**Hand-over note: mop trolley for contract cleaners**

The customer cleans schools and clinics. Their staff rinse mops in the water they wash with, and carry bottles and rubbish separately. They want one mop bucket trolley: clean and dirty water kept apart (blue and red, their colour code), a press to wring the mop, and places for bottles and a waste bag.

- Volume: 5,000 a year.
- Water: at least 15 L of each.
- Mop: wet, up to 80 mm thick and 180 mm wide. Squeeze it with 1,000 N for no more than 200 N from the user, who stands upright. Expect 50,000 wrings in five years.
- It should stay on all its wheels while wringing.
- Bottles: three, 80 mm across, plus cloths; 5 kg in all.
- Waste: their 120 L bags, 1,400 mm round the mouth, up to 5 kg. The loaded trolley must not tip backward, even with dry buckets.
- Size: no more than 1,150 mm long and 550 mm wide in use, with the wheels turned any way. Push height 900 to 1,100 mm.
- Empty mass: no more than 12 kg, as staff lift it into vans.
- Surroundings: always wet, with detergent and mild disinfectant. Rolling forward, it must not scar door frames.
- Factory cost: aim for €65.

The maker is a tube-and-wire goods firm with a small moulding shop. Its presses take parts up to about 400 mm across, and assembly is by hand with ordinary tools.

## Design

**What the trolley has to carry**

The water in two full buckets weighs 340 N, bottles 50 N, the bag 50 N and the trolley about 130 N: 570 N on four wheels. The hard case is wringing. The middle of the grip ends up 315 mm from the lever's shaft, so 200 N gives 63 Nm there, 50,000 times.

**Buckets in line, on a steel frame**

Each bucket is about 311 mm wide and 305 mm long over rim and spout. Side by side they need over 600 mm, and the limit is 550. In line they fit, with the press over the red one and draining into it.

A moulded chassis under both would be over 600 mm long, and the presses stop at 400. So the frame is bent tube, 20 x 1.2 in S355. Stainless would suit the wet, but the €65 aim decides for plated steel.

Two side rails bend down into legs. A hoop stands across them and carries the press. The push handle's legs slope down past the hoop and are welded to both hoop and rail. This triangle braces the hoop fore and aft.

The buckets stand on two 8 mm cradle wires. Each carries 90 N per bucket, about 144 mm in from its ends: 13 Nm, or about 260 MPa. S355 bears that and S235 would yield; so would a 7 mm wire in S355, at about 385 MPa.

**Squeezing an 80 mm mop with one hand**

One moving jaw against a fixed wall is simplest, but it must turn about 32 degrees. At 150 mm from its pivot that is 84 mm of travel, which asks for a crank of about 53 mm radius. Two moving jaws share the angle, 14.7 degrees at the rear and 17.4 at the front, and the crank needs only 22.5 mm. It then fits inside a hollow side cheek, away from fingers and mop strings.

The lever turns a 16 mm shaft through 105 degrees. A two-armed crank at each end pushes a short link to the rear jaw and pulls a long link to the front one. The jaws stand 92 mm apart at the top when open, and shut nearly parallel, 10 to 12 mm apart.

A force of 1,000 N at 150 mm above the pivot is 150 Nm on each jaw. Averaged over the stroke, 150 x (14.7 + 17.4) / 105 = 46 Nm at the shaft, or 146 N at the grip. The steepest part of the stroke needs an estimated 180 N.

The lever is 20 x 2 tube. At the socket's mouth, 200 N x 260 mm on 464 mm³ gives 112 MPa. A torsion spring round the shaft brings it back. The ends of the drive rods' slots in the cheeks stop it both ways.

**Hanging the press so that it lifts off**

The cheeks hook over the hoop, so the press comes off without tools. The hand turns it about the hoop with up to 200 N x (315 + 85) mm = 80 Nm. A stay 55 mm below takes the couple: 80 / 0.055 = 1,450 N over both hooks. The lever stands beside the far cheek, whose hook bears an estimated 970 N. The cheeks are therefore glass-filled PP, with hooks 48 mm deep across the trolley.

**Bag, bottles and bumps**

The bag folds over a ring 1,220 mm round, which leaves 180 mm of its mouth for the fold. Four clips hold it, and its bottom stands on a wire shelf. Two 30 x 5 flat struts carry the ring. With 50 N on its rear bar each sees 25 N x 274 mm on 125 mm³, or 55 MPa.

The wire basket hooks over the handle. It is about 269 x 124 mm inside, and three 80 mm bottles take 240.

A red PP bumper sits above each castor. The front pair leads the buckets, bails and wheels when the trolley rolls forward.

**Making 5,000 a year**

Tubes and wires are bent on CNC machines, so they share few diameters and leave straights for the clamps. Hoop and cross tubes are coped, with vent holes for welding and plating, and the frame is TIG welded in a jig. Basket and shelf wires touch at their crossings for resistance welding. Welded frame and wire work is then chromed.

Cranks and links are blanked from plate, crank pins cold headed, struts bent from flat bar and the return spring coiled. Shaft, rods and leg inserts start from stock bar. Buckets, cheeks, covers, trough, jaws, bails, bumpers, clips and grip are injection moulded, with draft and thin ribs. One bucket tool serves both colours.

Braked castors, screws, washers, shaft bushes, E-clips, tube plugs, labels and the lever's spring pin are bought.

**Putting it together**

Weld and plate the frame, basket and shelf. Put on the bumpers and screw in the castors with a 17 mm spanner. Drop in the shelf.

For the press, pin the lever into the shaft's socket and push on the grip. Set spring and shaft in the trough and fit the far cheek. Add pivot tubes, jaws and rods, then the near cheek. Press on the cranks. Hold the lever forward against the spring while the links go on, then screw on the covers. Snap the bails onto the buckets. Stand the red bucket in the cradle, hang the press, and slide the blue bucket in from the rear. Plugs, clips, basket and labels come last.

**Check against the brief**

*Water:* met. 17 L lies below the trough's floor.

*Mop:* met for width, with jaws 198 mm wide. Thickness is to be tested: the opening is 92 mm at the top but narrows downward, so an 80 mm mop must pack into the V. If it won't, the jaws must open wider.

*Squeeze:* met on paper, with 180 N at most for 1,000 N even at the height of the rear rod. Friction is to be tested. Standing upright is missed at the end of the stroke, where the grip sinks from about 850 to 575 mm above the floor and the user must stoop. The lever must sit 34 degrees further back on its shaft, which lies 552 mm up: the grip then stays above 552 + 315 x cos 52.5° = 744 mm. Handle and basket must rise to clear it, within the 1,100 mm allowed, and a mock-up must show that mop and blue bucket still pass.

*50,000 wrings:* to be tested. The far hook's throat sees an estimated 38 MPa, close to the 40 MPa taken as the material's long-life strength, so the steel backing described below must relieve it.

*Staying on its wheels:* missed. About 80 degrees into the stroke, 200 N at the grip tips with 97 N x 705 mm + 175 N x 55 mm = 78 Nm about the front wheels. The trolley holds about 40 Nm dry, 81 half full and 123 full. In the first half of the stroke the same push would tip even a full one. On free castors the 97 N would also roll it away, so all four have brakes; they are alike, so that none goes into the wrong leg. Their hold on a wet floor is to be tested, against the whole 200 N, which pushes forward while the grip stands above the shaft. Brakes don't stop it tipping, so the user wrings with water aboard and steadies the trolley with a foot. It still needs a tread by the rear legs, to be tried dry: 200 N tips with up to 182 Nm, however far back the lever sits, so on a dry trolley the foot must bear (182 - 40) Nm / 0.52 m = 273 N. Nor may the brakes hold it dry: even with the foot's load, 200 N on 403 N takes a friction of about 0.5, so the tread must let the foot hold it back too. Where the tread goes has to be worked out: the bumper's edge lies only 34 mm outside the leg, and a tread that reached past it would meet door frames.

*Bottles:* met for size and for 5 kg. Even the load's whole 50 N x 102 mm on the two 5 mm hooks, 24.5 mm³, would be 208 MPa, and S235 yields at 235.

*Bag:* met only standing still. With dry buckets, a full bag and basket tip backward with 16 Nm, and the trolley holds about 22. A backward pull of 6 N at the handle uses up the difference, so the rear legs must move back; how far has to be worked out. With press and buckets off, about 2 kg in the bag tips the bare frame, so the bag must come off first. A printed film label on each sloping leg of the handle, beside the press, says so.

*Size:* met. It is about 1,045 mm long with the lever forward and 514 mm wide with the castors and their brake pedals turned out. The handle is 1,000 mm high.

*Mass:* missed, at 13.4 kg. The lever works and cheeks are sized for strength first, and tread, hook steel and a higher handle will add to it. Will the buyer accept more, if press and buckets are loaded separately?

*Wet and disinfectant:* to be tested on plated samples. Any part that rusts needs better plating or stainless steel.

*Door frames:* met at the corners when rolling forward. A jamb that lands between the bumpers meets the red bucket's plastic spout, and a castor turned sideways reaches past its bumper, with its steel brake pedal foremost. Both stay open: the front needs a bumper between the legs, and the pedals need plastic caps.

*Moulding size:* met. The widest part is the bail, at 332 mm.

*Volume and assembly:* not shown. Welding and assembly must be timed for 5,000 a year, and the force to press on the cranks worked out, as ordinary hand tools may not give it.

*Cost:* not costed; parts, tools and labour must be priced before release. Plated steel and the shared bucket tool serve it; the brakes raise it, and the steel still to be added will too.

Two more weak spots remain. A backward pull of about 145 N on the lever would break the hooks' fingers, by estimate, so the trolley must be moved by its handle. A lever let go from full stroke strikes its stops with up to 80 Nm, also an estimate; first samples must prove both. At 0.4 m, 145 N is only 58 Nm, less than that blow, so steel must back each hook. Its shape has to be worked out, as the blue bucket passes only 3 mm behind the hooks when it is lifted out. And the red bucket comes out only with the press off, while the blue one slides back 20 mm, lifts and comes out to the rear, where the waste bag must make room. The changes still to come aren't in the model: it has the lever, handle, basket, bag and rear legs in their old places, and lacks the tread, hook steel, middle bumper and pedal caps. The labels are film and aren't drawn.

design.py (build123d, millimetres) builds the pieces and their assembly, and ends with product, the parts list, where each made piece names the folder of its shop programs. Its other words: bodies: what moves as one, the first standing still; joins: how the copies of a body hold; joints: a tree, each at 0 in the pose drawn; stops: copies that meet at the end of a range; loops: pins that close a linkage; rolls: how it runs on the floor; springs: their two ends; order: each copy with the way it comes from, and how far; show: about six seconds of the product at work; along: threaded on before the wire is fixed; carries: the load of its use; yearly: how many are made in a year; spec: the ratings, loads, sizes and flows of such a product. Part 1 of 2:

FILE: design.py
"""Double-bucket mop trolley with a two-jaw lever press. The front is +x, the red bucket's end."""
from collections import namedtuple
from functools import cache
from math import acos, asin, atan2, cos, degrees, dist, hypot, radians, sin, sqrt, tan

from build123d import *


# Frame
TUBE, TUBE_BEND = 20, 60
TUBE_WALL = 1.2
LEG_X, RAIL_Y, RAIL_Z = 275, 175, 210
HOOP_Z, HOOP_BEND = 470, 45
STAY_DROP, BRACE_UP = 55, 32  # cross tubes in the hoop; the upper one keeps the press from tipping either way
COPE_BACK, COPE_GAP = 4, 0.2  # a coped end stops short of the mating tube's axis; root gap
VENT, VENT_AT, VENT_UP = 4, 40, 19  # vents for welding and drains for the plating bath
HANDLE_Y = RAIL_Y + TUBE
KNEE_X, KNEE_Z = -340, 770
HANDLE_LOW, HANDLE_SLOPE, HANDLE_HIGH, HANDLE_LEAN = 745, 53.5, 222, 9.5
CRADLE_WIRE, CRADLE_Y, CRADLE_BEND = 8, 78, 12
END_WIRE_ANGLE = 10  # the wires that carry the cradle lie so far up the rail's bend; a bucket can slide 21 outward, clear of the press's hooks
BUCKET_Z = 106
SOCKET, SOCKET_LONG = 12, 56
SOCKET_WALL = 1  # leaves the shelf's pegs 2 of play, for the scatter of the welded frame

# Castors and bumpers
WHEEL, TREAD, TRAIL, CASTOR_H = 75, 25, 30, 92
CASTOR_HEAD, CASTOR_CUP, KING_PIN, FORK_T, FORK_GAP, AXLE = 44, 5, 12, 2.5, 29, 8
BRAKE_REACH = 80  # the brake's pedal, from the king pin's axis; a toe reaches it past the bumper
STEM, STEM_LONG = 10, 25  # M10 x 25 castor stem, screwed in with thread lock
STEM_HEX, STEM_HEX_H = 17, 7  # a spanner reaches it between the castor's cup and the bumper
INSERT_NOSE, INSERT_NOSE_LONG, INSERT_FLANGE, INSERT_SPIGOT, INSERT_LONG = 15, 8.5, 4, 17.2, 23
BUMPER, BUMPER_H, BUMPER_HUB, BUMPER_WALL = 88, 8, 40, 3

# Shelf
SHELF_WIRE, SHELF_BEND, SHELF_LONG, SHELF_Z = 8, 12, 338, 172
SHELF_PEG, SHELF_PEG_LEAN = 64, 1.7  # the pegs lean across their play, so that the shelf hangs level
SLAT, SLATS, SLAT_FIRST, SLAT_PITCH, SLAT_LONG = 5, 4, 18, 78, 364

# Basket
RIM_WIRE, RIM_BEND, MESH_WIRE, MESH_BEND = 5, 7.5, 3, 5
SET_DOWN = 0.04  # crossing wires sink into each other as they are welded
BASKET_X, BASKET_Y, BASKET_H = 135, 280, 144
SHORT_WIRES, SHORT_PITCH, LONG_WIRES, LONG_PITCH = 9, 29.5, 5, 27.5
HANGER_Y, HANGER_H, HANGER_TAIL, HANGER_BAR, HANGER_PLAY = 106, 122, 17, 75, 0.5
LOOP_TOP, LOOP_H, LOOP_REACH = 97, 28, 32
BUTT_GAP = 0.1  # where a wire closes on itself

# Bag holder
RING, RING_X, RING_Y, RING_BEND, RING_GAP = 18, 240, 390, 54, 44
RING_BACK, RING_UP = 34, 27  # from the crossbar
CROSSBAR, CROSSBAR_LONG, CROSSBAR_UP = 22, 430, 25  # behind the handle, up from its knee
CROSSBAR_SET = 18  # from the axes of the handle's legs: it is notched to them and welded all round
STRUT_W, STRUT_T, STRUT_Y = 30, 5, 95  # flat bar: over the ring, under the crossbar and up in front of it
STRUT_TAIL, STRUT_FRONT, STRUT_TIP, STRUT_BEND = 10, 20, 12, 7.5
PLUG_HEAD, PLUG_DEEP, NIP = 3, 11, 0.04  # the plugs' ribs are drawn so far into their tube
CLIP_LONG, CLIP_WALL, CLIP_FLARE, CLIP_Y = 22, 3, 25, 127
CLIP_TAB, CLIP_TAB_W, CLIP_BEAD_LONG = 11, 10, 32
CLIP_BORE, CLIP_MOUTH = 17.91, 16.8  # tight on the bare ring; the bag's film springs it open to about 20 N

# Buckets, 17 L: x from the bail's axis, at the bottom and at the rim
BUCKET_X, BUCKET_H, BUCKET_WALL, BUCKET_CORNER, BUCKET_FOOT = 137, 280, 2.2, 32, 10
BUCKET_REAR, BUCKET_FRONT, BUCKET_SIDE, SPOUT = (-118.5, -123.5), (102, 133), (138, 148), (3, 34)
SPOUT_SHAPE = [(0, -1), (0.6, -0.5), (1, 0), (0.6, 0.5), (0, 1)]
STAND_H, STAND_IN = 3, 11  # the ring that it stands on
PANEL_X, PANEL_Z, PANEL_CORNER, PANEL_PROUD = 82, 122, 15, 0.5  # a raised field on each side
LIP_GAP, LIP_T, LIP_H, LIP_ROUND = 4.5, 2.8, 7, 1.6
EAR_TOP, EAR_TIP, EAR_H = 42, 22, 25
BAIL_DOWN, BAIL_Y, BAIL_ARM, BAIL_REACH, BAIL_GRIP = 13, 156, 171, 251, 98
BAIL_WIDE, BAIL_T, BAIL_RIB, BAIL_RIB_H = 15, 4, 4, 6
FINGERS, FINGER_PITCH, FINGER_DEEP, FINGER_WALL = 4, 26, 16, 3
STUD, STUD_LONG, STUD_HEAD, STUD_HEAD_T, STUD_PLAY, STUD_SNAP = 6, 3.4, 11, 2.4, 0.6, 1.2

# Press housing: x forward and h up from the middle of the hoop's top; corners are (x, h, radius)
CHEEK_Y, CHEEK_T, WALL, RIB, ROOT, DRAFT = 100, 24, 3, 2, 0.8, 1
CHEEK_SHAPE = [(-8, 151, 70), (70, 207, 135), (168, 204, 42), (207, 50, 20), (203, -4, 5), (192, -5, 4), (181.5, -115, 12), (21, -115, 12)]
COVER_NOTCH = [(24, 4, 10), (-22, 21, 5)]
HOOK = [(22, -79, 3), (10, -78, 4), (11, 10, 9.5), (-10, 10, 9.5), (-11, -57, 5.5), (-23, -57, 5.5), (-22, 21, 200)]
HOOK_RIBS = [((-20.6, 16), (-8, 11.6)), ((-20.9, -6), (-11.7, -6)), ((-21.2, -31), (-12.1, -31))]
HOOK_RIBS += [((23.3, -82), (25.3, -2), (12.4, -2)), ((11.5, -STAY_DROP), (24, -STAY_DROP))]  # close and back the heel
HOOK_COLLAR, HOOK_FLOOR = 29.5, 4.5  # wall and floor are thicker round the hook's throat, which bears the lever's moment
HOOK_PAD = [(-21, -6, 0), (24.5, -6, 0), (24.5, 16.5, 3), (2, 16.5, 3), (-4, 33, 3), (-21, 33, 0)]  # the thicker floor
HOOK_INNER_H = 24  # finger and throat go on inside the cheek, to bear the lever's return and a backward pull
HOOK_INNER = [(-30, -60, 0), (0, -60, 0), (0, -4, 0), (14.5, -4, 1), (14.5, 14, 11), (2, 14, 1), (2, 22.5, 4), (-30, 22.5, 0)]  # clear of the trough's ledge
HOOK_POCKET = [(-19, 6.8, 1.5), (-11.5, 6.8, 1.5), (-7, 13, 6), (-1, 13, 1.5), (-1, 19.5, 1.5), (-19, 19.5, 1.5)]  # cores out its root
HOOK_CELL, HOOK_CELLS, HOOK_CELL_PITCH, HOOK_CELLS_AT = (5, 7.5, 1.5), 6, 10, (-16.6, -24)  # core out its finger
WINDOW = [(153, 153, 8), (168, 153, 8), (193, 50, 9), (145, 51, 14)]
COVER_SCREWS = [(-11, 24), (25, 160), (87, 192), (159, 183), (195, 25)]
COVER_SCREWS += [(35, -103), (166, -103)]
CHEEK_RIBS = [((25, -27), (188, -27)), ((24, -STAY_DROP), (102, -STAY_DROP)), ((23.3, -81), (183, -81)), ((102, -81), (102, -27)), ((-8.5, 130), (149, 130))]
SCREW, SCREW_LONG, SCREW_PILOT, SCREW_CLEAR, SCREW_BOSS = 4.2, 16, 3.4, 4.8, 8.8
TROUGH = [(-11, 40, 0), (-9.5, 27, 2), (27, 27, 5), (31.5, -99, 2), (175, -99, 2), (189, 19, 5), (201, 19, 0)]  # wet face; the floor lies above 17 L of water
TROUGH_DRY = [(201, 16, 0), (191.7, 16, 2), (177.7, -102, 5), (28.6, -102, 5), (24.1, 24, 2), (-12.2, 24, 5), (-14, 40, 0)]
TROUGH_SCREWS = [(8, 21.5), (60, -104.5), (130, -104.5), (194, 13.5)]
DRAIN, DRAIN_LONG, DRAINS, DRAIN_PITCH = 6, 50, 9, 17
CHEEK_DRAIN_AT = (95, -107)  # lets the cheek's hollow run dry

# Press works
SHAFT_AT, SHAFT, SHAFT_SQUARE, SQUARE_TIGHT = (24.5, 82), 16, 12, 0.06  # the cranks' broached squares are pressed on
END_SCREW, END_SCREW_LONG, END_SCREW_PITCH, END_TAP, END_DRILL = 5, 12, 0.8, 14, 17  # ISO 7045 M5 x 12
WASHER, WASHER_T = 15, 1
BUSH_OD, BUSH_LONG, BUSH_FLANGE, BUSH_T, BUSH_SEAT = 18, 12, 24, 1, 5
END_PLAY = 1  # at each crank: the trough scatters, and grows in warm water
CRANK_R, CRANK_ARM, CRANK_T, CRANK_W, CRANK_HUB, CRANK_REST, STROKE = 22.5, 27, 8, 21, 30, 128, 105
SLOT_PLAY, SLOT_RIM, SLOT_RIM_H = 1, 4.5, 7  # the drive rods run clear of their slots' sides; the rimmed ends stop the stroke both ways
ROD_LEAD = 0.5  # leads a drive rod's shoulder into its slot
LINK_T, LINK_W, SHORT_LINK, LONG_LINK, LINK_BOW = 4, 17.5, 66, 136.5, 12  # bowed, to pass the shaft's screw and the rear rod; their pins are greased
PIN, PIN_HEAD, PIN_HEAD_T, PIN_END, PLAY = 8, 13, 2.5, 1.5, 0.3
PIN_SEAT, KNURL_TIGHT = 8.2, 0.08  # the crank pin's knurled neck is pressed into a drilled hole
E_GROOVE, E_CLIP, E_CLIP_T = 6, 12, 0.7  # DIN 6799 6
ROD, PIVOT, PIVOT_WALL, PIVOT_HOLE, PIVOT_BOSS, SEAT_H = 14, 15, 1.5, 15.5, 21, 11
REAR_PIVOT, FRONT_PIVOT, REAR_JAW, FRONT_JAW = (85, -81), (119, -81), 150, 118  # the jaws shut nearly parallel
REAR_TOP, FRONT_TOP = 162, 151  # from the pivots
JAW_W, JAW_FACE, JAW_BACK, JAW_FOOT = 198, 11, 12, 12
JAW_ROWS, JAW_COLUMNS, JAW_SLOT, JAW_END = 3, 9, 5, 4
SPRING_WIRE, SPRING_D, SPRING_TURNS, SPRING_PITCH, SPRING_PRELOAD = 3.5, 22, 20, 3.9, 75
SPRING_LEG, SPRING_HOOK_AT, SPRING_HOOK, SPRING_BEND = 64, 30, 28, 7

# Lever
LEVER_Y = 78  # beside the far cheek
LEVER_LEAN, LEVER_LOW, LEVER_KINK, LEVER_HIGH, LEVER_WALL = 24.5, 236, 21.5, 135, 2
LEVER_SOCKET, LEVER_SOCKET_WALL, LEVER_SOCKET_UP, LEVER_SOCKET_DOWN = 25, 2.3, 55, 14
LEVER_PIN, LEVER_PIN_LONG, LEVER_PIN_AT = 5, 28, 22  # fore and aft, so that the socket bears the hand's load and the pin only retains
GRIP, GRIP_LONG, GRIP_END, GRIP_STUDS, GRIP_PITCH, GRIP_SQUEEZE = 26, 108, 3, 9, 10, 1.2

UP = (Align.CENTER, Align.CENTER, Align.MIN)
DOWN = (Align.CENTER, Align.CENTER, Align.MAX)


def polar(at, r, angle):
    return at[0] + r * cos(radians(angle)), at[1] + r * sin(radians(angle))


def bearing(a, b):
    return degrees(atan2(b[1] - a[1], b[0] - a[0]))


def meet(pivot, arm, pin, link):
    """Where a jaw's rod lies: arm from its pivot, link ahead of the crank pin."""
    d = dist(pivot, pin)
    return polar(pivot, arm, bearing(pivot, pin) - degrees(acos((arm**2 + d**2 - link**2) / (2 * arm * d))))


def rear_rod(turn):
    return meet(REAR_PIVOT, REAR_JAW, polar(SHAFT_AT, CRANK_R, CRANK_REST - turn), SHORT_LINK)


def front_rod(turn):
    return meet(FRONT_PIVOT, FRONT_JAW, polar(SHAFT_AT, -CRANK_R, CRANK_REST - turn), LONG_LINK)


# Sizes that follow from those above
LEG_Z = CASTOR_H + INSERT_NOSE_LONG + INSERT_FLANGE
END_X, END_Z = polar((LEG_X - TUBE_BEND, RAIL_Z - TUBE_BEND), TUBE_BEND, END_WIRE_ANGLE)
SOCKET_X = -LEG_X - (TUBE + SOCKET) / 2
SOCKET_BORE, PEG_X = SOCKET - 2 * SOCKET_WALL, SHELF_PEG * tan(radians(SHELF_PEG_LEAN))
SHELF_X = SOCKET_X + (SOCKET_BORE - SHELF_WIRE) / 2 - PEG_X  # the peg's tip lies against the front of the bore
SHELF_BEND_X = SHELF_X - SHELF_BEND * tan(radians(45 - SHELF_PEG_LEAN / 2))
SOCKET_TOP = SHELF_Z - SHELF_BEND + sqrt((SHELF_BEND - SHELF_WIRE / 2) ** 2 - (SOCKET_X - SOCKET_BORE / 2 - SHELF_BEND_X) ** 2)  # the rim's bend seats on the mouth
ON_TUBE = (TUBE + RIM_WIRE) / 2
HOOK_R = ON_TUBE + HANGER_PLAY
MESH_IN = (RIM_WIRE + MESH_WIRE) / 2 - SET_DOWN
PILOT_CONE = (SCREW_PILOT / 2 + 0.05, SCREW_PILOT / 2 - 0.12, CHEEK_T - WALL)  # a cored pilot hole: radii and depth
BAIL_Z = BUCKET_H - BAIL_DOWN
CRANK_Y = CHEEK_Y + BUSH_SEAT + BUSH_T + END_PLAY
LINK_Y = CRANK_Y + CRANK_T + PLAY
E_CLIP_Y = LINK_Y + LINK_T + PLAY
SHAFT_END = CRANK_Y + CRANK_T - PLAY
ROD_END = E_CLIP_Y + E_CLIP_T + PIN_END
PIVOT_LONG = 2 * (CHEEK_Y + CHEEK_T) - END_PLAY
SPRING_Y = LEVER_Y - LEVER_SOCKET / 2 - SPRING_WIRE - SPRING_TURNS * SPRING_PITCH  # its fixed leg
EAR_Y = BUCKET_SIDE[1] + LIP_GAP + LIP_T / 2
PIN_GROOVE_AT = E_CLIP_Y - CRANK_Y
PIN_LONG = ROD_END - CRANK_Y
PIN_NECK, PIN_NECK_LONG = PIN_SEAT + KNURL_TIGHT, CRANK_T - PLAY
SPRING_CLEAR = (LEVER_SOCKET + SPRING_WIRE) / 2
SPRING_TIP_R = hypot(SPRING_HOOK_AT, SPRING_CLEAR)
SPRING_ARM = sqrt(SPRING_TIP_R**2 - (SPRING_D / 2) ** 2)
SPRING_WRAP = 360 * SPRING_TURNS - LEVER_LEAN + degrees(atan2(SPRING_CLEAR, SPRING_HOOK_AT) + asin(SPRING_D / 2 / SPRING_TIP_R))

# Bent tube and wire: the corners of the centre line
Bent = namedtuple("Bent", "d wall radius points")


def u_shape(d, wall, radius, half, depth):
    return Bent(d, wall, radius, [(-half, 0, depth), (-half, 0, 0), (half, 0, 0), (half, 0, depth)])


def both_sides(points):
    return [(x, -y, z) for x, y, z in points] + points[::-1]


RAIL = u_shape(TUBE, TUBE_WALL, TUBE_BEND, LEG_X, LEG_Z - RAIL_Z)
HOOP = u_shape(TUBE, TUBE_WALL, HOOP_BEND, RAIL_Y, RAIL_Z - HOOP_Z)
CRADLE = u_shape(CRADLE_WIRE, 0, CRADLE_BEND, END_X, END_Z - BUCKET_Z)
HANDLE = Bent(TUBE, TUBE_WALL, TUBE_BEND, both_sides([(x, HANDLE_Y, z) for x, z in (polar((0, 0), HANDLE_LOW, -HANDLE_SLOPE), (0, 0), polar((0, 0), HANDLE_HIGH, 90 + HANDLE_LEAN))]))
SHELF_RIM = Bent(SHELF_WIRE, 0, SHELF_BEND, both_sides([(PEG_X, RAIL_Y, -SHELF_PEG), (0, RAIL_Y, 0), (-SHELF_LONG, RAIL_Y, 0)]))
BASKET_RIM = Bent(RIM_WIRE, 0, RIM_BEND, both_sides([(0, SHORT_PITCH / 2, 0), (0, BASKET_Y / 2, 0), (BASKET_X, BASKET_Y / 2, 0)]))
BASKET_RIM.points[0], BASKET_RIM.points[-1] = (0, (SHORT_PITCH - BUTT_GAP) / 2, 0), (0, (SHORT_PITCH + BUTT_GAP) / 2, 0)
SHORT_WIRE = u_shape(MESH_WIRE, 0, MESH_BEND, BASKET_X / 2 - MESH_IN, BASKET_H - MESH_WIRE + 1.5)
LONG_WIRE = u_shape(MESH_WIRE, 0, MESH_BEND, BASKET_Y / 2 - MESH_IN, BASKET_H + 1.5)
HANGER = Bent(RIM_WIRE, 0, [HOOK_R, HOOK_R, RIM_BEND, RIM_BEND, HOOK_R, HOOK_R], both_sides(
    [(-HOOK_R, HANGER_Y, -HANGER_TAIL), (-HOOK_R, HANGER_Y, HOOK_R), (HOOK_R, HANGER_Y, HOOK_R), (HOOK_R, HANGER_Y, -HANGER_H)]))
LOOP_Y = HANDLE_Y + HOOK_R + 1
LOOP = Bent(RIM_WIRE, 0, [RIM_BEND, LOOP_H / 2, LOOP_H / 2, RIM_BEND] * 2, both_sides(
    [(0, SHORT_PITCH / 2, 0), (0, LOOP_Y, 0), (-LOOP_REACH, LOOP_Y, 0), (-LOOP_REACH, LOOP_Y, -LOOP_H), (0, LOOP_Y, -LOOP_H)]))
LOOP.points[0], LOOP.points[-1] = BASKET_RIM.points[0], BASKET_RIM.points[-1]
BAG_RING = Bent(RING, TUBE_WALL, RING_BEND, both_sides([(-RING_X, RING_GAP / 2, 0), (-RING_X, RING_Y / 2, 0), (0, RING_Y / 2, 0)]))
LEVER_TIP = polar((0, LEVER_LOW), LEVER_HIGH, 90 - LEVER_KINK)
LEVER = Bent(TUBE, LEVER_WALL, TUBE_BEND, [(0, 0, SHAFT / 2 + 2), (0, 0, LEVER_LOW), (LEVER_TIP[0], 0, LEVER_TIP[1])])
ON_BAR, ON_RING = (CROSSBAR + STRUT_T) / 2, (RING + STRUT_T) / 2
STRUT_LONG = sqrt(RING_BACK**2 + RING_UP**2 - (ON_BAR + ON_RING) ** 2)
STRUT = Bent(STRUT_T, 0, [ON_RING, ON_BAR, STRUT_BEND], [(x, 0, z) for x, z in (
    (-ON_BAR - ON_RING - STRUT_TAIL, STRUT_LONG + ON_RING), (-ON_BAR, STRUT_LONG + ON_RING), (-ON_BAR, -ON_BAR), (STRUT_FRONT, -ON_BAR), (STRUT_FRONT, STRUT_TIP))])


def bent(stock):
    with BuildPart() as part:
        with BuildLine() as line:
            FilletPolyline(stock.points, radius=stock.radius)
        with BuildSketch(Plane(stock.points[0], z_dir=Vector(stock.points[1]) - Vector(stock.points[0]))):
            Circle(stock.d / 2)
            if stock.wall:
                Circle(stock.d / 2 - stock.wall, mode=Mode.SUBTRACT)
        sweep(path=Wire([e for e in line.edges() if e.length > 0.01]))
    return part.part


def straight(d, long, wall=0):
    """A length of rod or tube along x, about its middle."""
    with BuildPart() as part:
        with BuildSketch(Plane.YZ):
            Circle(d / 2)
            if wall:
                Circle(d / 2 - wall, mode=Mode.SUBTRACT)
        extrude(amount=long / 2, both=True)
    return part.part


def outline(corners):
    """A face from (x, y, radius) corners."""
    with BuildSketch() as sketch:
        with BuildLine():
            FilletPolyline([c[:2] for c in corners], radius=[c[2] for c in corners], close=True)
        make_face()
    return sketch.sketch


def drafted(sketch, z0, z1, angle=DRAFT):
    """The sketch extruded from z0 to z1, narrowing by the mould's draft."""
    plane, solids = Plane((0, 0, z0), z_dir=(0, 0, z1 - z0)), []
    for face in sketch.faces():
        prism = Solid.extrude(Pos(0, 0, z0) * face, (0, 0, z1 - z0))
        solids.append(prism.draft([f for f in prism.faces() if abs(f.normal_at().Z) < 0.5], plane, angle))
    return solids


# ---- Frame

def make_side_rail():
    return bent(RAIL)


def make_hoop():
    with BuildPart() as hoop:
        add(bent(HOOP._replace(points=[(x, y, z and z + COPE_BACK) for x, y, z in HOOP.points])))
        with Locations(*[(x, 0, RAIL_Z - HOOP_Z) for x in (-RAIL_Y, RAIL_Y)]):
            Cylinder(TUBE / 2, 2 * TUBE, rotation=(90, 0, 0), mode=Mode.SUBTRACT)
        with Locations(*[(x, 0, RAIL_Z + VENT_UP - HOOP_Z) for x in (-RAIL_Y, RAIL_Y)]):
            Cylinder(VENT / 2, TUBE, rotation=(90, 0, 0), align=UP, mode=Mode.SUBTRACT)
    return hoop.part


def make_cross_tube():
    """Coped to the hoop's legs at both ends."""
    with BuildPart() as tube:
        add(straight(TUBE, 2 * (RAIL_Y - COPE_BACK), TUBE_WALL))
        with GridLocations(2 * (RAIL_Y - COPE_GAP), 0, 2, 1):
            Cylinder(TUBE / 2, 2 * TUBE, mode=Mode.SUBTRACT)
        with GridLocations(2 * (RAIL_Y - VENT_AT), 0, 2, 1):
            Cylinder(VENT / 2, TUBE, align=DOWN, mode=Mode.SUBTRACT)
    return tube.part


def make_handle():
    return bent(HANDLE)


def make_end_wire():
    return straight(CRADLE_WIRE, 2 * RAIL_Y - TUBE)


def make_cradle_wire():
    return bent(CRADLE)


def make_shelf_socket():
    return straight(SOCKET, SOCKET_LONG, SOCKET_WALL)

def make_leg_insert():
    """Its nose passes through the bumper, so that the castor is tightened steel on steel."""
    with BuildPart() as insert:
        Cylinder(INSERT_NOSE / 2, INSERT_NOSE_LONG, align=UP)
        with Locations((0, 0, INSERT_NOSE_LONG)):
            Cylinder(TUBE / 2, INSERT_FLANGE, align=UP)
            Cylinder(INSERT_SPIGOT / 2, INSERT_LONG - INSERT_NOSE_LONG, align=UP)
        chamfer(insert.edges().sort_by(Axis.Z)[-1], 1)
        Hole(STEM / 2)
    return insert.part


def make_bumper():
    """A domed shell on a hub, captive under the insert's flange; z = 0 lies on the castor's hexagon."""
    r, hub, bore, top, w = BUMPER / 2, BUMPER_HUB / 2, INSERT_NOSE / 2 + PLAY, BUMPER_H, BUMPER_WALL
    with BuildPart() as bumper:
        with BuildSketch(Plane.XZ):
            add(outline([(bore + 0.1, 0, 0), (bore + w - 0.5, 0, 0), (bore + w - 0.4, top - w, 1), (hub + 4, top - w, 6), (r - w - 0.3, 2.4, 1.5), (r - w, 0, 0), (r, 0, 0),
                         (r - 0.3, top - w, 4.5), (hub + 4, top - 0.5, 6), (hub + 0.5, top - 0.5, 0), (hub, top, 0), (bore, top, 0)]))
        revolve()
    return bumper.part


# ---- Castor: z = 0 is the top of its hexagon, the wheel trails toward +x

AXLE_AT = Location((TRAIL, 0, WHEEL / 2 - CASTOR_H), (90, 0, 0))

def make_castor_head():
    with BuildPart() as head:
        with Locations((0, 0, -STEM_HEX_H)):
            Cylinder(CASTOR_HEAD / 2, CASTOR_CUP, align=DOWN)
            fillet(head.edges().sort_by(Axis.Z)[-1], CASTOR_CUP / 2)
            Cylinder(KING_PIN / 2, CASTOR_CUP + FORK_T + 2.4, align=DOWN)
        with Locations((0, 0, -STEM_HEX_H - CASTOR_CUP - FORK_T - 0.4)):
            Cylinder(KING_PIN / 2 + 2.5, 2, align=DOWN)
        with BuildSketch():
            RegularPolygon(STEM_HEX / 2, 6, major_radius=False)
        extrude(amount=-STEM_HEX_H)
        Cylinder(STEM / 2, STEM_LONG, align=UP)
        chamfer(head.edges().sort_by(Axis.Z)[-1], 1)
    return head.part


def make_castor_fork():
    top = -STEM_HEX_H - CASTOR_CUP - 0.2
    with BuildPart() as fork:
        with BuildSketch(Plane.XY.offset(top)):
            Circle(CASTOR_HEAD / 2)
            Rectangle(CASTOR_HEAD, FORK_GAP + 2 * FORK_T)
            with Locations((BRAKE_REACH / 2, 0)):  # the brake's pedal
                Rectangle(BRAKE_REACH, FORK_GAP + 2 * FORK_T)
            Circle(KING_PIN / 2 + 0.1, mode=Mode.SUBTRACT)
        extrude(amount=-FORK_T)
        for side in (-1, 1):
            with BuildSketch(Plane.XZ.offset(side * (FORK_GAP + FORK_T) / 2)):
                add(outline([(-CASTOR_HEAD / 2, top, 0), (-CASTOR_HEAD / 2, top - FORK_T, 0), (TRAIL + 11.5, AXLE_AT.position.Z - 21, 9), (TRAIL + 1, top, 0)]))
            extrude(amount=FORK_T / 2, both=True)
        with Locations(AXLE_AT):
            Cylinder(AXLE / 2, FORK_GAP + 2 * FORK_T + 14)
        for side in (-1, 1):  # the axle bolt's head and nut
            with BuildSketch(Plane(AXLE_AT).offset(side * (FORK_GAP / 2 + FORK_T))):
                RegularPolygon(6.5, 6)
            extrude(amount=side * 5)
    return fork.part


def make_castor_wheel():
    with BuildPart() as wheel:
        with Locations(AXLE_AT):
            Cylinder(WHEEL / 2, TREAD)
            fillet(wheel.edges().filter_by(GeomType.CIRCLE), 6)
            Cylinder(WHEEL / 3, TREAD, mode=Mode.SUBTRACT)
            Cylinder(WHEEL / 3, TREAD - 2)
            Cylinder(WHEEL / 3 - 3, TREAD, mode=Mode.SUBTRACT)
            Cylinder(WHEEL / 3, TREAD / 2)
            Cylinder(AXLE + 2, FORK_GAP - 0.4)
            Cylinder(AXLE / 2 + 0.1, FORK_GAP, mode=Mode.SUBTRACT)
    return wheel.part


# ---- Shelf, basket and bag holder

def make_shelf_rim():
    return bent(SHELF_RIM)


def make_shelf_wire():
    return straight(SLAT, SLAT_LONG)


def make_basket_rim():
    return bent(BASKET_RIM)


def make_short_basket_wire():
    return bent(SHORT_WIRE)


def make_long_basket_wire():
    return bent(LONG_WIRE)


def make_basket_hanger():
    return bent(HANGER)


def make_basket_loop():
    return bent(LOOP)


def make_bag_ring():
    return bent(BAG_RING)


def make_crossbar():
    with BuildPart() as bar:
        add(straight(CROSSBAR, CROSSBAR_LONG, TUBE_WALL))
        with Locations(*[(x, COPE_GAP - CROSSBAR_SET, 0) for x in (-HANDLE_Y, HANDLE_Y)]):
            Cylinder(TUBE / 2, 2 * CROSSBAR, mode=Mode.SUBTRACT)
    return bar.part


def make_strut():
    """It wraps a quarter of the ring and of the crossbar, and is welded round both laps. The origin lies on the crossbar's axis."""
    with BuildPart() as strut:
        with BuildLine():
            FilletPolyline(STRUT.points, radius=STRUT.radius)
        with BuildSketch(Plane(STRUT.points[0], x_dir=(0, 1, 0), z_dir=(1, 0, 0))):
            Rectangle(STRUT_W, STRUT_T)
        sweep()
    return strut.part


def tube_plug(d):
    with BuildPart() as plug:
        Cylinder(d / 2, PLUG_HEAD, align=UP)
        fillet(plug.edges().sort_by(Axis.Z)[-1], 1.2)
        Cylinder(d / 2 - TUBE_WALL - 1.2, PLUG_DEEP, align=DOWN)
        with Locations(*[(0, 0, -2.4 * k) for k in range(1, 5)]):
            Cylinder(d / 2 - TUBE_WALL + NIP, 0.9, align=UP)
        Cylinder(d / 2 - TUBE_WALL - 2.4, PLUG_DEEP, align=DOWN, mode=Mode.SUBTRACT)
    return plug.part


def make_ring_plug():
    return tube_plug(RING)


def make_tube_plug():
    return tube_plug(CROSSBAR)


def make_bag_clip():
    """A C that opens toward +x, with a flared mouth as a lead-in: a thumb tab on one lip, a bead along the other."""
    r = CLIP_BORE / 2
    x, y = polar((0, 0), r, degrees(asin(CLIP_MOUTH / CLIP_BORE)))
    with BuildSketch() as section:
        Circle(r + CLIP_WALL)
        Polygon((-1, 0), (x, -y), polar((x, -y), RING, -CLIP_FLARE), polar((x, y), RING, CLIP_FLARE), (x, y), align=None, mode=Mode.SUBTRACT)
        fillet([v for v in section.vertices() if v.X > x + 1], CLIP_WALL / 4)
    with BuildSketch(Pos(x, -y) * Rot(0, 0, -CLIP_FLARE) * Pos(CLIP_TAB / 2 - 1, -CLIP_WALL / 2)) as tab:
        RectangleRounded(CLIP_TAB, CLIP_WALL - 0.8, 0.8)
    with BuildSketch(Pos(x, y) * Rot(0, 0, CLIP_FLARE) * Pos(CLIP_WALL - 0.5, CLIP_WALL / 2 - 0.2)) as bead:
        Circle(CLIP_WALL / 2)
    with BuildPart() as clip:
        for shape, long in ((section, CLIP_LONG), (tab, CLIP_TAB_W), (bead, CLIP_BEAD_LONG)):
            for side in (-1, 1):
                add(drafted(shape.sketch, 0, side * long / 2))
        with Locations(Plane.XY, Plane.YX):
            Cone(r, r + 0.11, CLIP_LONG / 2, align=UP, mode=Mode.SUBTRACT)
    return clip.part


# ---- Bucket and bail

def bucket_section(z, out=0):
    """The bucket's outside at height z, grown by out. The spout swells toward the rim."""
    f, r = z / BUCKET_H, BUCKET_CORNER + out
    rear, front, side = (low + (high - low) * f for low, high in (BUCKET_REAR, BUCKET_FRONT, BUCKET_SIDE))
    rear, front, side, spout = rear - out, front + out, side + out, SPOUT[0] + (SPOUT[1] - SPOUT[0]) * f**2
    with BuildSketch(Plane.XY.offset(z)) as section:
        with BuildLine():
            FilletPolyline((front - r, side), (rear, side), (rear, -side), (front - r, -side), radius=r)
            RadiusArc((front - r, side), (front, side - r), r)
            RadiusArc((front, r - side), (front - r, -side), r)
            Spline([(front + swell * spout, across * (side - r)) for swell, across in SPOUT_SHAPE], tangents=[(0, 1), (0, 1)])
        make_face()
    return section.sketch


def bucket_body(z0, z1, out=0):
    return Solid.make_loft([bucket_section(z, out).wire() for z in (z0, (z0 + z1) / 2, z1)])


def lip_body(z0, z1, out0, out1):
    return Solid.make_loft([Pos(0, 0, z - BUCKET_H) * bucket_section(BUCKET_H, out).wire() for z, out in ((z0, out0), (z1, out1))])


def keyhole():
    """The stud snaps up through a throat into its seat."""
    throat = (STUD - STUD_SNAP) / 2
    half = [(throat, 0), (throat, -STUD / 2), (0.8 * STUD, -BAIL_DOWN)]
    with BuildSketch() as hole:
        Circle((STUD + STUD_PLAY) / 2)
        Polygon(*[(-x, y) for x, y in half], *half[::-1], align=None)
    return hole.sketch


def make_bucket():
    top, w = BUCKET_H, BUCKET_WALL
    body, room = bucket_body(STAND_H, top - 1), bucket_body(STAND_H + w, top + 1, -w)
    with BuildPart() as panel:
        with BuildSketch(Plane((0, -BUCKET_SIDE[0], 0), x_dir=(1, 0, 0), z_dir=(0, -top, BUCKET_SIDE[0] - BUCKET_SIDE[1]))):
            add(outline([(-PANEL_X, PANEL_Z, PANEL_CORNER), (PANEL_X, PANEL_Z, PANEL_CORNER), (PANEL_X + 6, top - 1.2, 0), (-PANEL_X - 6, top - 1.2, 0)]))
        extrude(amount=PANEL_PROUD, both=True)
        mirror(about=Plane.XZ)
    with BuildPart() as bucket:
        add(lip_body(top - LIP_H, top, LIP_GAP + LIP_T - 0.1, LIP_GAP + LIP_T))
        fillet(bucket.edges().group_by(Axis.Z)[-1], LIP_ROUND)
        add(lip_body(top - LIP_H - 1, top - w, LIP_GAP + 0.1, LIP_GAP), mode=Mode.SUBTRACT)
        add(body.fillet(BUCKET_FOOT, body.edges().group_by(Axis.Z)[0]))
        fillet(bucket.edges().filter_by_position(Axis.Z, top - w - 0.1, top - w + 0.1), ROOT)
        add(panel.part)
        add(extrude(bucket_section(0, -STAND_IN) - bucket_section(0, -STAND_IN - w), STAND_H, dir=(0, 0, 1), mode=Mode.PRIVATE))
        add(room.fillet(BUCKET_FOOT - w, room.edges().group_by(Axis.Z)[0]), mode=Mode.SUBTRACT)
        for side in (-1, 1):  # the bail's ears hang from the lip
            for down, wide, thick in ((LIP_H - 1, EAR_TOP, LIP_T - 0.3), (EAR_H, EAR_TIP, LIP_T - 0.7)):
                with BuildSketch(Plane((0, side * EAR_Y, top - down))):
                    Rectangle(wide, thick)
            loft()
            with BuildSketch(Plane.XZ.offset(-side * EAR_Y)):
                with Locations((0, BAIL_Z)):
                    add(keyhole())
            extrude(amount=w, both=True, mode=Mode.SUBTRACT)
    return bucket.part


def band(points, radius, wide):
    """A strip of even width along a line with rounded corners."""
    with BuildSketch() as strip:
        with BuildLine():
            FilletPolyline(points, radius=radius) if len(points) > 2 else Line(points)
            offset(amount=wide / 2)
        make_face()
    return strip.sketch


def make_bail():
    """It lies flat, with its studs on the y axis and its grip toward +x."""
    def bow(out, tail):
        y, x, cut = BAIL_Y + out, BAIL_REACH + out, out / 3
        return [(-tail, -y), (BAIL_ARM + cut, -y), (x, -BAIL_GRIP - cut), (x, BAIL_GRIP + cut), (BAIL_ARM + cut, y), (-tail, y)]

    x, end = BAIL_REACH + BAIL_T / 2, FINGERS * FINGER_PITCH / 2
    wave = [(x - FINGER_DEEP + 4 * (k % 2), k * FINGER_PITCH / 2 - end) for k in range(2 * FINGERS + 1)]
    web = [(BAIL_ARM - FINGER_DEEP / 2, -BAIL_Y - 1), (x - FINGER_DEEP - 1, FINGER_DEEP / 2 - BAIL_GRIP), *wave]
    web += [(u, -v) for u, v in web[1::-1]]
    wave = [(x, -end - FINGER_DEEP), *wave, (x, end + FINGER_DEEP)]
    with BuildPart() as bail:
        for side in (-1, 1):
            add(drafted(band(bow(BAIL_T / 2, STUD), 12, BAIL_T), 0, side * BAIL_WIDE / 2))
            add(drafted(band(bow(BAIL_T + BAIL_RIB_H / 2 - 0.5, STUD / 2), 16, BAIL_RIB_H + 1), 0, side * BAIL_RIB / 2))
            add(drafted(band(wave, 8, FINGER_WALL), 0, side * (BAIL_WIDE / 2 - 1)))
        with BuildSketch():  # a web that deepens along the shoulders carries the full bucket
            Polygon(*bow(BAIL_T / 2, 0)[1:-1], *web[::-1], align=None)
        extrude(amount=FINGER_WALL / 2, both=True)
        for side in (-1, 1):
            with Locations(Location((0, side * (BAIL_Y - STUD_LONG), 0), (-side * 90, 0, 0))):
                Cylinder(STUD / 2, STUD_LONG + 1, align=UP)
                Cylinder(STUD_HEAD / 2, STUD_HEAD_T, align=DOWN)
    return bail.part


# ---- Press: flat pieces are drawn in x and h, with z outward

def rod_slots(out=0):
    """The arcs that the drive rods run in, grown by out. Each rod meets its slot's ends."""
    with BuildSketch() as slots:
        for pivot, arm, rod in ((REAR_PIVOT, REAR_JAW, rear_rod), (FRONT_PIVOT, FRONT_JAW, front_rod)):
            start, end = sorted(bearing(pivot, rod(turn)) for turn in (0, STROKE))
            short = degrees(SLOT_PLAY / arm)
            SlotArc(CenterArc(pivot, arm, start + short, end - start - 2 * short), ROD + 2 * (SLOT_PLAY + out))
    return slots.sketch


@cache
def make_near_cheek():
    """A ribbed tray, open to the outside, that houses crank and links."""
    with BuildSketch() as pocket:
        offset(outline(CHEEK_SHAPE + HOOK), 0.2 - WALL)
    with BuildSketch() as bosses:
        offset(outline(WINDOW), WALL)
        with Locations(*COVER_SCREWS):
            Circle(SCREW_BOSS / 2)
    with BuildSketch() as seats:
        with Locations(REAR_PIVOT, FRONT_PIVOT):
            Circle(PIVOT_BOSS / 2)
    with BuildSketch() as collar:
        Circle(HOOK_COLLAR / 2)
        offset(outline(CHEEK_SHAPE + HOOK), -WALL / 2, mode=Mode.INTERSECT)
    with BuildSketch() as pad:
        add(outline(HOOK_PAD))
        offset(outline(CHEEK_SHAPE + HOOK), -WALL / 2, mode=Mode.INTERSECT)
    with BuildSketch() as cells:
        add(outline(HOOK_POCKET))
        with Locations(HOOK_CELLS_AT):
            with GridLocations(0, HOOK_CELL_PITCH, 1, HOOK_CELLS):
                RectangleRounded(*HOOK_CELL)
    with BuildPart() as cores:
        add(drafted(cells.sketch, -HOOK_INNER_H, 0))
        fillet(cores.edges().group_by(Axis.Z)[-1], ROOT)
    with BuildPart() as cheek:
        add(drafted(outline(CHEEK_SHAPE + HOOK), CHEEK_T, 0))
        fillet(cheek.edges().group_by(Axis.Z)[0], 2)
        add(drafted(outline(HOOK_INNER) & outline(CHEEK_SHAPE + HOOK), CHEEK_T, -HOOK_INNER_H))
        add(cores.part, mode=Mode.SUBTRACT)
        add(drafted(pocket.sketch, CHEEK_T, WALL), mode=Mode.SUBTRACT)
        add(drafted(rod_slots(SLOT_RIM), WALL, SLOT_RIM_H))
        fillet(cheek.edges().filter_by_position(Axis.Z, WALL - 0.1, WALL + 0.1), ROOT)
        add(drafted(bosses.sketch, WALL, CHEEK_T) + drafted(seats.sketch, WALL, SEAT_H))
        add(drafted(collar.sketch, WALL, CHEEK_T) + drafted(pad.sketch, WALL, HOOK_FLOOR))
        for ribs, high in ((CHEEK_RIBS, SEAT_H - 1), (HOOK_RIBS, CHEEK_T)):
            add([solid for line in ribs for solid in drafted(band(line, 4, RIB), WALL, high)])
        with Locations(Pos(*SHAFT_AT, WALL)):
            Cone(BUSH_FLANGE / 2 + 0.3, BUSH_FLANGE / 2, BUSH_SEAT - WALL, align=UP)
        with Locations(SHAFT_AT):
            Cone(BUSH_FLANGE / 2, BUSH_FLANGE / 2 + 0.3, BUSH_LONG - BUSH_T - BUSH_SEAT, align=DOWN)
            Cylinder(BUSH_OD / 2, 2 * BUSH_LONG, mode=Mode.SUBTRACT)
        add(drafted(outline(WINDOW), 0, CHEEK_T) + drafted(rod_slots(), 0, SLOT_RIM_H, -DRAFT), mode=Mode.SUBTRACT)
        with BuildSketch():
            with Locations(*TROUGH_SCREWS):
                Circle(SCREW_CLEAR / 2)
            with Locations(CHEEK_DRAIN_AT):
                SlotOverall(DRAIN_LONG / 2, DRAIN)
        extrude(amount=WALL, mode=Mode.SUBTRACT)
        with Locations(REAR_PIVOT, FRONT_PIVOT):
            Cone(PIVOT_HOLE / 2, PIVOT_HOLE / 2 + 0.12, SEAT_H, align=UP, mode=Mode.SUBTRACT)
        with Locations(*[Location((x, h, CHEEK_T), (180, 0, 0)) for x, h in COVER_SCREWS]):
            Cone(*PILOT_CONE, align=UP, mode=Mode.SUBTRACT)
    return cheek.part


def make_far_cheek():
    return mirror(make_near_cheek(), Plane.XY)


def make_near_cover():
    with BuildPart() as cover:
        with BuildSketch():
            add(outline(CHEEK_SHAPE + COVER_NOTCH))
            offset(outline(WINDOW), -0.4, mode=Mode.SUBTRACT)
        extrude(amount=WALL)
        fillet(cover.edges().group_by(Axis.Z)[-1], 2)
        with Locations(*COVER_SCREWS):
            Hole(SCREW_CLEAR / 2)
    return cover.part


def make_far_cover():
    return mirror(make_near_cover(), Plane.XY)

def make_trough():
    """Floor, front and rear wall in one, standing as in the press."""
    with BuildPart() as trough:
        with BuildSketch(Plane.XZ):
            add(outline(TROUGH + TROUGH_DRY))
        extrude(amount=CHEEK_Y, both=True)
        for x, h in TROUGH_SCREWS:
            with BuildSketch(mode=Mode.PRIVATE) as lugs:
                with Locations((x, CHEEK_Y), (x, -CHEEK_Y)):
                    RectangleRounded(SCREW_BOSS, 2 * CHEEK_T, 2)
            add(drafted(lugs.sketch, h + 3, h - SCREW_BOSS / 2))
        Box(999, 2 * CHEEK_Y, 999, mode=Mode.INTERSECT)
        with Locations(*[Location((x, side * CHEEK_Y, h), (side * 90, 0, 0)) for x, h in TROUGH_SCREWS for side in (-1, 1)]):
            Cone(*PILOT_CONE, align=UP, mode=Mode.SUBTRACT)
        with BuildSketch(Plane.XY.offset(TROUGH[3][1])):
            with Locations(((TROUGH[3][0] + TROUGH[4][0]) / 2, 0)):
                with GridLocations(DRAIN_LONG + 14, DRAIN_PITCH, 2, DRAINS):
                    SlotOverall(DRAIN_LONG, DRAIN)
        extrude(amount=-WALL, mode=Mode.SUBTRACT)
        with Locations((SHAFT_AT[0] - SPRING_D / 2, SPRING_Y, TROUGH[2][1])):  # takes the spring's fixed leg
            Hole(SPRING_WIRE / 2 + PLAY, WALL)
    return trough.part

def jaw(arm, top):
    """A ribbed, slotted plate. It stands up x from its pivot on the y axis, and presses toward -z."""
    long, middle = JAW_FOOT + top, (top - JAW_FOOT) / 2
    dx, dy = (long - 2 * WALL + RIB) / JAW_ROWS, (JAW_W - 2 * JAW_END + RIB) / JAW_COLUMNS
    with BuildSketch(Location((middle, 0, 0))) as plate:
        RectangleRounded(long, JAW_W, 4)
    with BuildSketch() as cell:
        RectangleRounded(dx - RIB, dy - RIB, 1.5)
    with BuildPart() as pocket:
        add(drafted(cell.sketch, JAW_BACK, WALL - JAW_FACE, 0.6))
        fillet(pocket.edges().group_by(Axis.Z)[0], ROOT)
        with BuildSketch(Plane.XY.offset(-JAW_FACE)):
            SlotOverall(dx - 12, JAW_SLOT)
        extrude(amount=WALL)
    with BuildPart() as part:
        add(drafted(plate.sketch, JAW_BACK, -JAW_FACE))
        fillet(part.edges().group_by(Axis.Z)[0], 2)
        for x, r in ((0, PIVOT_HOLE / 2), (arm, (ROD + PLAY) / 2)):  # the rods bear in the end walls and in notches of the ribs
            with Locations((x, 0)):
                Cylinder(r, 2 * JAW_W, rotation=(90, 0, 0), mode=Mode.SUBTRACT)
            with BuildSketch(Plane.XZ):
                Polygon((x - r, 0), (x + r, 0), (x + r + 0.35, JAW_BACK), (x - r - 0.35, JAW_BACK), align=None)
            extrude(amount=JAW_W / 2 - JAW_END - 5, both=True, mode=Mode.SUBTRACT)
        with Locations((middle, 0)):
            with GridLocations(dx, dy, JAW_ROWS, JAW_COLUMNS):
                add(pocket.part, mode=Mode.SUBTRACT)
    return part.part


def make_rear_jaw():
    return jaw(REAR_JAW, REAR_TOP)


def make_front_jaw():
    return jaw(FRONT_JAW, FRONT_TOP)


def make_pivot_tube():
    return straight(PIVOT, PIVOT_LONG, PIVOT_WALL)


def make_drive_rod():
    with BuildPart() as rod:
        Cylinder(ROD / 2, 2 * (LINK_Y - PLAY))
        chamfer(rod.edges().filter_by(GeomType.CIRCLE), ROD_LEAD)
        Cylinder(PIN / 2, 2 * ROD_END)
        chamfer([group[0] for group in (rod.edges().group_by(Axis.Z)[0], rod.edges().group_by(Axis.Z)[-1])], 0.5)
        with BuildSketch(Plane.XZ):
            with GridLocations(0, 2 * E_CLIP_Y + E_CLIP_T + 0.1, 1, 2):
                with Locations((E_GROOVE / 2 + 1, 0)):
                    Rectangle(2, E_CLIP_T + 0.1)
        revolve(mode=Mode.SUBTRACT)
    return rod.part


def make_shaft():
    with BuildPart() as shaft:
        add(straight(SHAFT, 2 * SHAFT_END))
        chamfer(shaft.edges().filter_by(GeomType.CIRCLE), 0.5)
        for side in (-1, 1):  # a square and a tapped hole for each crank
            with BuildSketch(Plane.YZ.offset(side * CRANK_Y)):
                Circle(SHAFT)
                Rectangle(SHAFT_SQUARE + SQUARE_TIGHT, SHAFT_SQUARE + SQUARE_TIGHT, mode=Mode.SUBTRACT)
            extrude(amount=side * CRANK_T, mode=Mode.SUBTRACT)
            with Locations(Location((side * SHAFT_END, 0, 0), (0, side * 90, 0))):
                Cylinder(END_SCREW / 2, END_TAP, align=DOWN, mode=Mode.SUBTRACT)
                Cylinder((END_SCREW - END_SCREW_PITCH) / 2, END_DRILL, align=DOWN, mode=Mode.SUBTRACT)
    return shaft.part


def make_crank():
    with BuildPart() as crank:
        with BuildSketch() as plate:
            SlotCenterToCenter(2 * CRANK_ARM, CRANK_W)
            Circle(CRANK_HUB / 2)
            fillet([v for v in plate.vertices() if abs(v.X) < CRANK_HUB / 2], CRANK_T)
            with GridLocations(2 * CRANK_R, 0, 2, 1):
                Circle(PIN_SEAT / 2, mode=Mode.SUBTRACT)
        extrude(amount=CRANK_T)
        with BuildSketch():
            RectangleRounded(SHAFT_SQUARE, SHAFT_SQUARE, 1)
        extrude(amount=CRANK_T, mode=Mode.SUBTRACT)
    return crank.part


def link(long, bow):
    with BuildPart() as part:
        with BuildSketch():
            SlotArc(ThreePointArc((0, 0), (long / 2, bow), (long, 0)), LINK_W)
            with Locations((0, 0), (long, 0)):
                Circle((PIN + PLAY) / 2, mode=Mode.SUBTRACT)
        extrude(amount=LINK_T / 2, both=True)
    return part.part


def make_short_link():
    return link(SHORT_LINK, LINK_BOW)


def make_long_link():
    return link(LONG_LINK, -LINK_BOW)


def make_crank_pin():
    with BuildPart() as pin:
        Cylinder(PIN_HEAD / 2, PIN_HEAD_T, align=DOWN)
        Cylinder(PIN_NECK / 2, PIN_NECK_LONG, align=UP)
        Cylinder(PIN / 2, PIN_LONG, align=UP)
        chamfer(pin.edges().sort_by(Axis.Z)[-1], 0.5)
        with Locations((0, 0, PIN_GROOVE_AT)):
            Cylinder(PIN / 2, E_CLIP_T + 0.1, align=UP, mode=Mode.SUBTRACT)
            Cylinder(E_GROOVE / 2, E_CLIP_T + 0.1, align=UP)
    return pin.part


def make_lever_socket():
    """Along z, with the shaft through it on the y axis."""
    with BuildPart() as socket:
        with BuildSketch(Plane.XY.offset(-LEVER_SOCKET_DOWN)):
            Circle(LEVER_SOCKET / 2)
            Circle(LEVER_SOCKET / 2 - LEVER_SOCKET_WALL, mode=Mode.SUBTRACT)
        extrude(amount=LEVER_SOCKET_DOWN + LEVER_SOCKET_UP)
        Cylinder(SHAFT / 2, 2 * LEVER_SOCKET, rotation=(90, 0, 0), mode=Mode.SUBTRACT)
        with Locations((0, 0, LEVER_PIN_AT)):
            Cylinder(LEVER_PIN / 2, 2 * LEVER_SOCKET, rotation=(0, 90, 0), mode=Mode.SUBTRACT)
    return socket.part


def make_lever():
    with BuildPart() as lever:
        add(bent(LEVER))
        with Locations((0, 0, LEVER_PIN_AT)):
            Cylinder(LEVER_PIN / 2, 2 * TUBE, rotation=(0, 90, 0), mode=Mode.SUBTRACT)
    return lever.part


def make_grip():
    """z = 0 is the floor of its bore."""
    with BuildPart() as grip:
        with Locations((0, 0, GRIP_END)):
            Cylinder(GRIP / 2, GRIP_LONG, align=DOWN)
        fillet(grip.edges().filter_by(GeomType.CIRCLE), 1.5)
        for column in range(6):
            with Locations(*[Pos(*polar((0, 0), GRIP / 2 - 1.2, 60 * column), -(row + 1 + column % 2 / 2) * GRIP_PITCH + 1) for row in range(GRIP_STUDS)]):
                Sphere(2.4, rotation=(0, 0, 60 * column + 180))
        Cylinder((TUBE - GRIP_SQUEEZE) / 2, GRIP_LONG, align=DOWN, mode=Mode.SUBTRACT)
    return grip.part


def make_return_spring():
    """A torsion spring about z: one leg stands in the trough, the other hooks round the socket."""
    r, high = SPRING_D / 2, SPRING_WRAP / 360 * SPRING_PITCH
    last = Pos(0, 0, -high) * Rot(0, 0, -SPRING_WRAP)
    with BuildPart() as spring:
        with BuildSketch(Plane.XZ):
            with Locations((r, -high / 2)):
                RectangleRounded(SPRING_WIRE, high + SPRING_WIRE, SPRING_WIRE / 4)
        revolve()
        add(bent(Bent(SPRING_WIRE - 0.1, 0, SPRING_BEND, [(-r, 0, 0), (-r, SPRING_ARM, 0), (-r, SPRING_ARM, -SPRING_HOOK)])).moved(last))
        with Locations((-r, 0, 0)):
            Cylinder(SPRING_WIRE / 2 - 0.05, SPRING_LEG, rotation=(90, 0, 0), align=UP)
    return spring.part


# ---- Standard parts

def pan_screw(d, long, head, high, point):
    with BuildPart() as screw:
        Cylinder(head / 2, high, align=UP)
        fillet(screw.edges().sort_by(Axis.Z)[-1], high / 2)
        Cylinder(d / 2, long, align=DOWN)
        chamfer(screw.edges().sort_by(Axis.Z)[0], point)
        with BuildSketch(Plane.XY.offset(high)):
            Rectangle(d, 0.9)
            Rectangle(0.9, d)
        extrude(amount=-high / 2, mode=Mode.SUBTRACT)
    return screw.part


def make_cheek_screw():
    return pan_screw(SCREW, SCREW_LONG, 8, 3.5, 1.7)


def make_shaft_screw():
    return pan_screw(END_SCREW, END_SCREW_LONG, 9.5, 3.7, 0.6)


def make_washer():
    with BuildPart() as washer:
        Cylinder(WASHER / 2, WASHER_T, align=UP)
        Hole(END_SCREW / 2 + 0.15)
    return washer.part


def make_e_clip():
    with BuildPart() as clip:
        with BuildSketch():
            Circle(E_CLIP / 2)
            Circle(E_GROOVE / 2, mode=Mode.SUBTRACT)
            Rectangle(E_CLIP, 0.85 * E_GROOVE, align=(Align.MIN, Align.CENTER), mode=Mode.SUBTRACT)
        extrude(amount=E_CLIP_T)
    return clip.part


def make_bush():
    with BuildPart() as bush:
        Cylinder(BUSH_OD / 2, BUSH_LONG - BUSH_T, align=DOWN)
        chamfer(bush.edges().sort_by(Axis.Z)[0], 0.5)
        Cylinder(BUSH_FLANGE / 2, BUSH_T, align=UP)
        Hole(SHAFT / 2 + 0.05)
    return bush.part


def make_spring_pin():
    with BuildPart() as pin:
        Cylinder(LEVER_PIN / 2, LEVER_PIN_LONG, align=DOWN)
        chamfer(pin.edges().filter_by(GeomType.CIRCLE), 1, 0.5)
        Hole(LEVER_PIN / 2 - 1)
        Box(0.6, LEVER_PIN, LEVER_PIN_LONG, align=(Align.CENTER, Align.MAX, Align.MAX), mode=Mode.SUBTRACT)
    return pin.part


# ---- Places

SIDES = (-1, 1)  # near, far
ACROSS = Rot(0, 0, 90)
CASTORS = [Pos(x, y, CASTOR_H) * Rot(0, 0, 180) for x in (-LEG_X, LEG_X) for y in (-RAIL_Y, RAIL_Y)]
KNEE = Pos(KNEE_X, 0, KNEE_Z)
UPRIGHT = KNEE * Rot(0, -HANDLE_LEAN, 0)
SHELF = Pos(SHELF_X, 0, SHELF_Z)

# The basket swings on its hooks until its loop lies on the handle's legs
BASKET_ON_HANGER = Pos(HOOK_R, 0, -HANGER_H - HANGER_PLAY) * Rot(0, degrees(asin(RIM_WIRE / HANGER_BAR)), 0) * Pos(0, 0, HANGER_BAR)
LOOP_FOOT = (BASKET_ON_HANGER * Pos(0, 0, -LOOP_TOP - LOOP_H)).position
HANGER_AT = UPRIGHT * Pos(0, 0, HANDLE_HIGH) * Rot(0, degrees(atan2(LOOP_FOOT.X, -LOOP_FOOT.Z) - asin(ON_TUBE / LOOP_FOOT.length)), 0)
BASKET = HANGER_AT * BASKET_ON_HANGER

CROSSBAR_AT = Pos((UPRIGHT * Pos(-CROSSBAR_SET, 0, CROSSBAR_UP)).position)
RING_AT = CROSSBAR_AT * Pos(-RING_BACK, 0, RING_UP)
STRUT_AT = CROSSBAR_AT * Rot(0, degrees(atan2(ON_BAR + ON_RING, STRUT_LONG) - atan2(RING_BACK, RING_UP)), 0)

BUCKETS = [Rot(0, 0, turn) * Pos(BUCKET_X, 0, BUCKET_Z) for turn in (180, 0)]  # blue, red
BAIL_AXIS = (BUCKET_X, BUCKET_Z + BAIL_Z)
BAIL_HANG = -bearing(BAIL_AXIS, (END_X, END_Z)) - degrees(asin((BAIL_WIDE + CRADLE_WIRE) / 2 / dist(BAIL_AXIS, (END_X, END_Z))))  # it lies on the end wire
BAILS = [bucket * Pos(0, 0, BAIL_Z) * Rot(0, BAIL_HANG, 0) for bucket in BUCKETS]

PRESS = Pos(0, 0, HOOP_Z)
SOCKET_AT = PRESS * Pos(SHAFT_AT[0], LEVER_Y, SHAFT_AT[1]) * Rot(0, -LEVER_LEAN, 0)
GRIP_AT = SOCKET_AT * Pos(LEVER.points[-1]) * Rot(0, LEVER_KINK, 0)
PUSH_PIN, PULL_PIN = polar(SHAFT_AT, CRANK_R, CRANK_REST), polar(SHAFT_AT, -CRANK_R, CRANK_REST)
REAR_ROD, FRONT_ROD = rear_rod(0), front_rod(0)


def in_press(at=(0, 0), y=0, angle=0):
    """The press's drawing plane at y; z points to the near side."""
    return PRESS * Pos(at[0], y, at[1]) * Rot(90, 0, 0) * Rot(0, 0, angle)


def outward(at, y, angle=0):
    """The same on both sides, near first, with z pointing outward."""
    return [in_press(at, -y, angle), in_press(at, y, angle) * Rot(180, 0, 0)]


if __name__ == "__main__":
    rail, cross_tube, end_wire, cradle_wire, shelf_socket = make_side_rail(), make_cross_tube(), make_end_wire(), make_cradle_wire(), make_shelf_socket()
    insert, bumper, head, fork, wheel = make_leg_insert(), make_bumper(), make_castor_head(), make_castor_fork(), make_castor_wheel()
    shelf_wire, short_wire, long_wire, strut = make_shelf_wire(), make_short_basket_wire(), make_long_basket_wire(), make_strut()
    ring_plug, tube_end, clip, bucket, bail = make_ring_plug(), make_tube_plug(), make_bag_clip(), make_bucket(), make_bail()
    pivot_tube, drive_rod, crank, short_link, long_link = make_pivot_tube(), make_drive_rod(), make_crank(), make_short_link(), make_long_link()
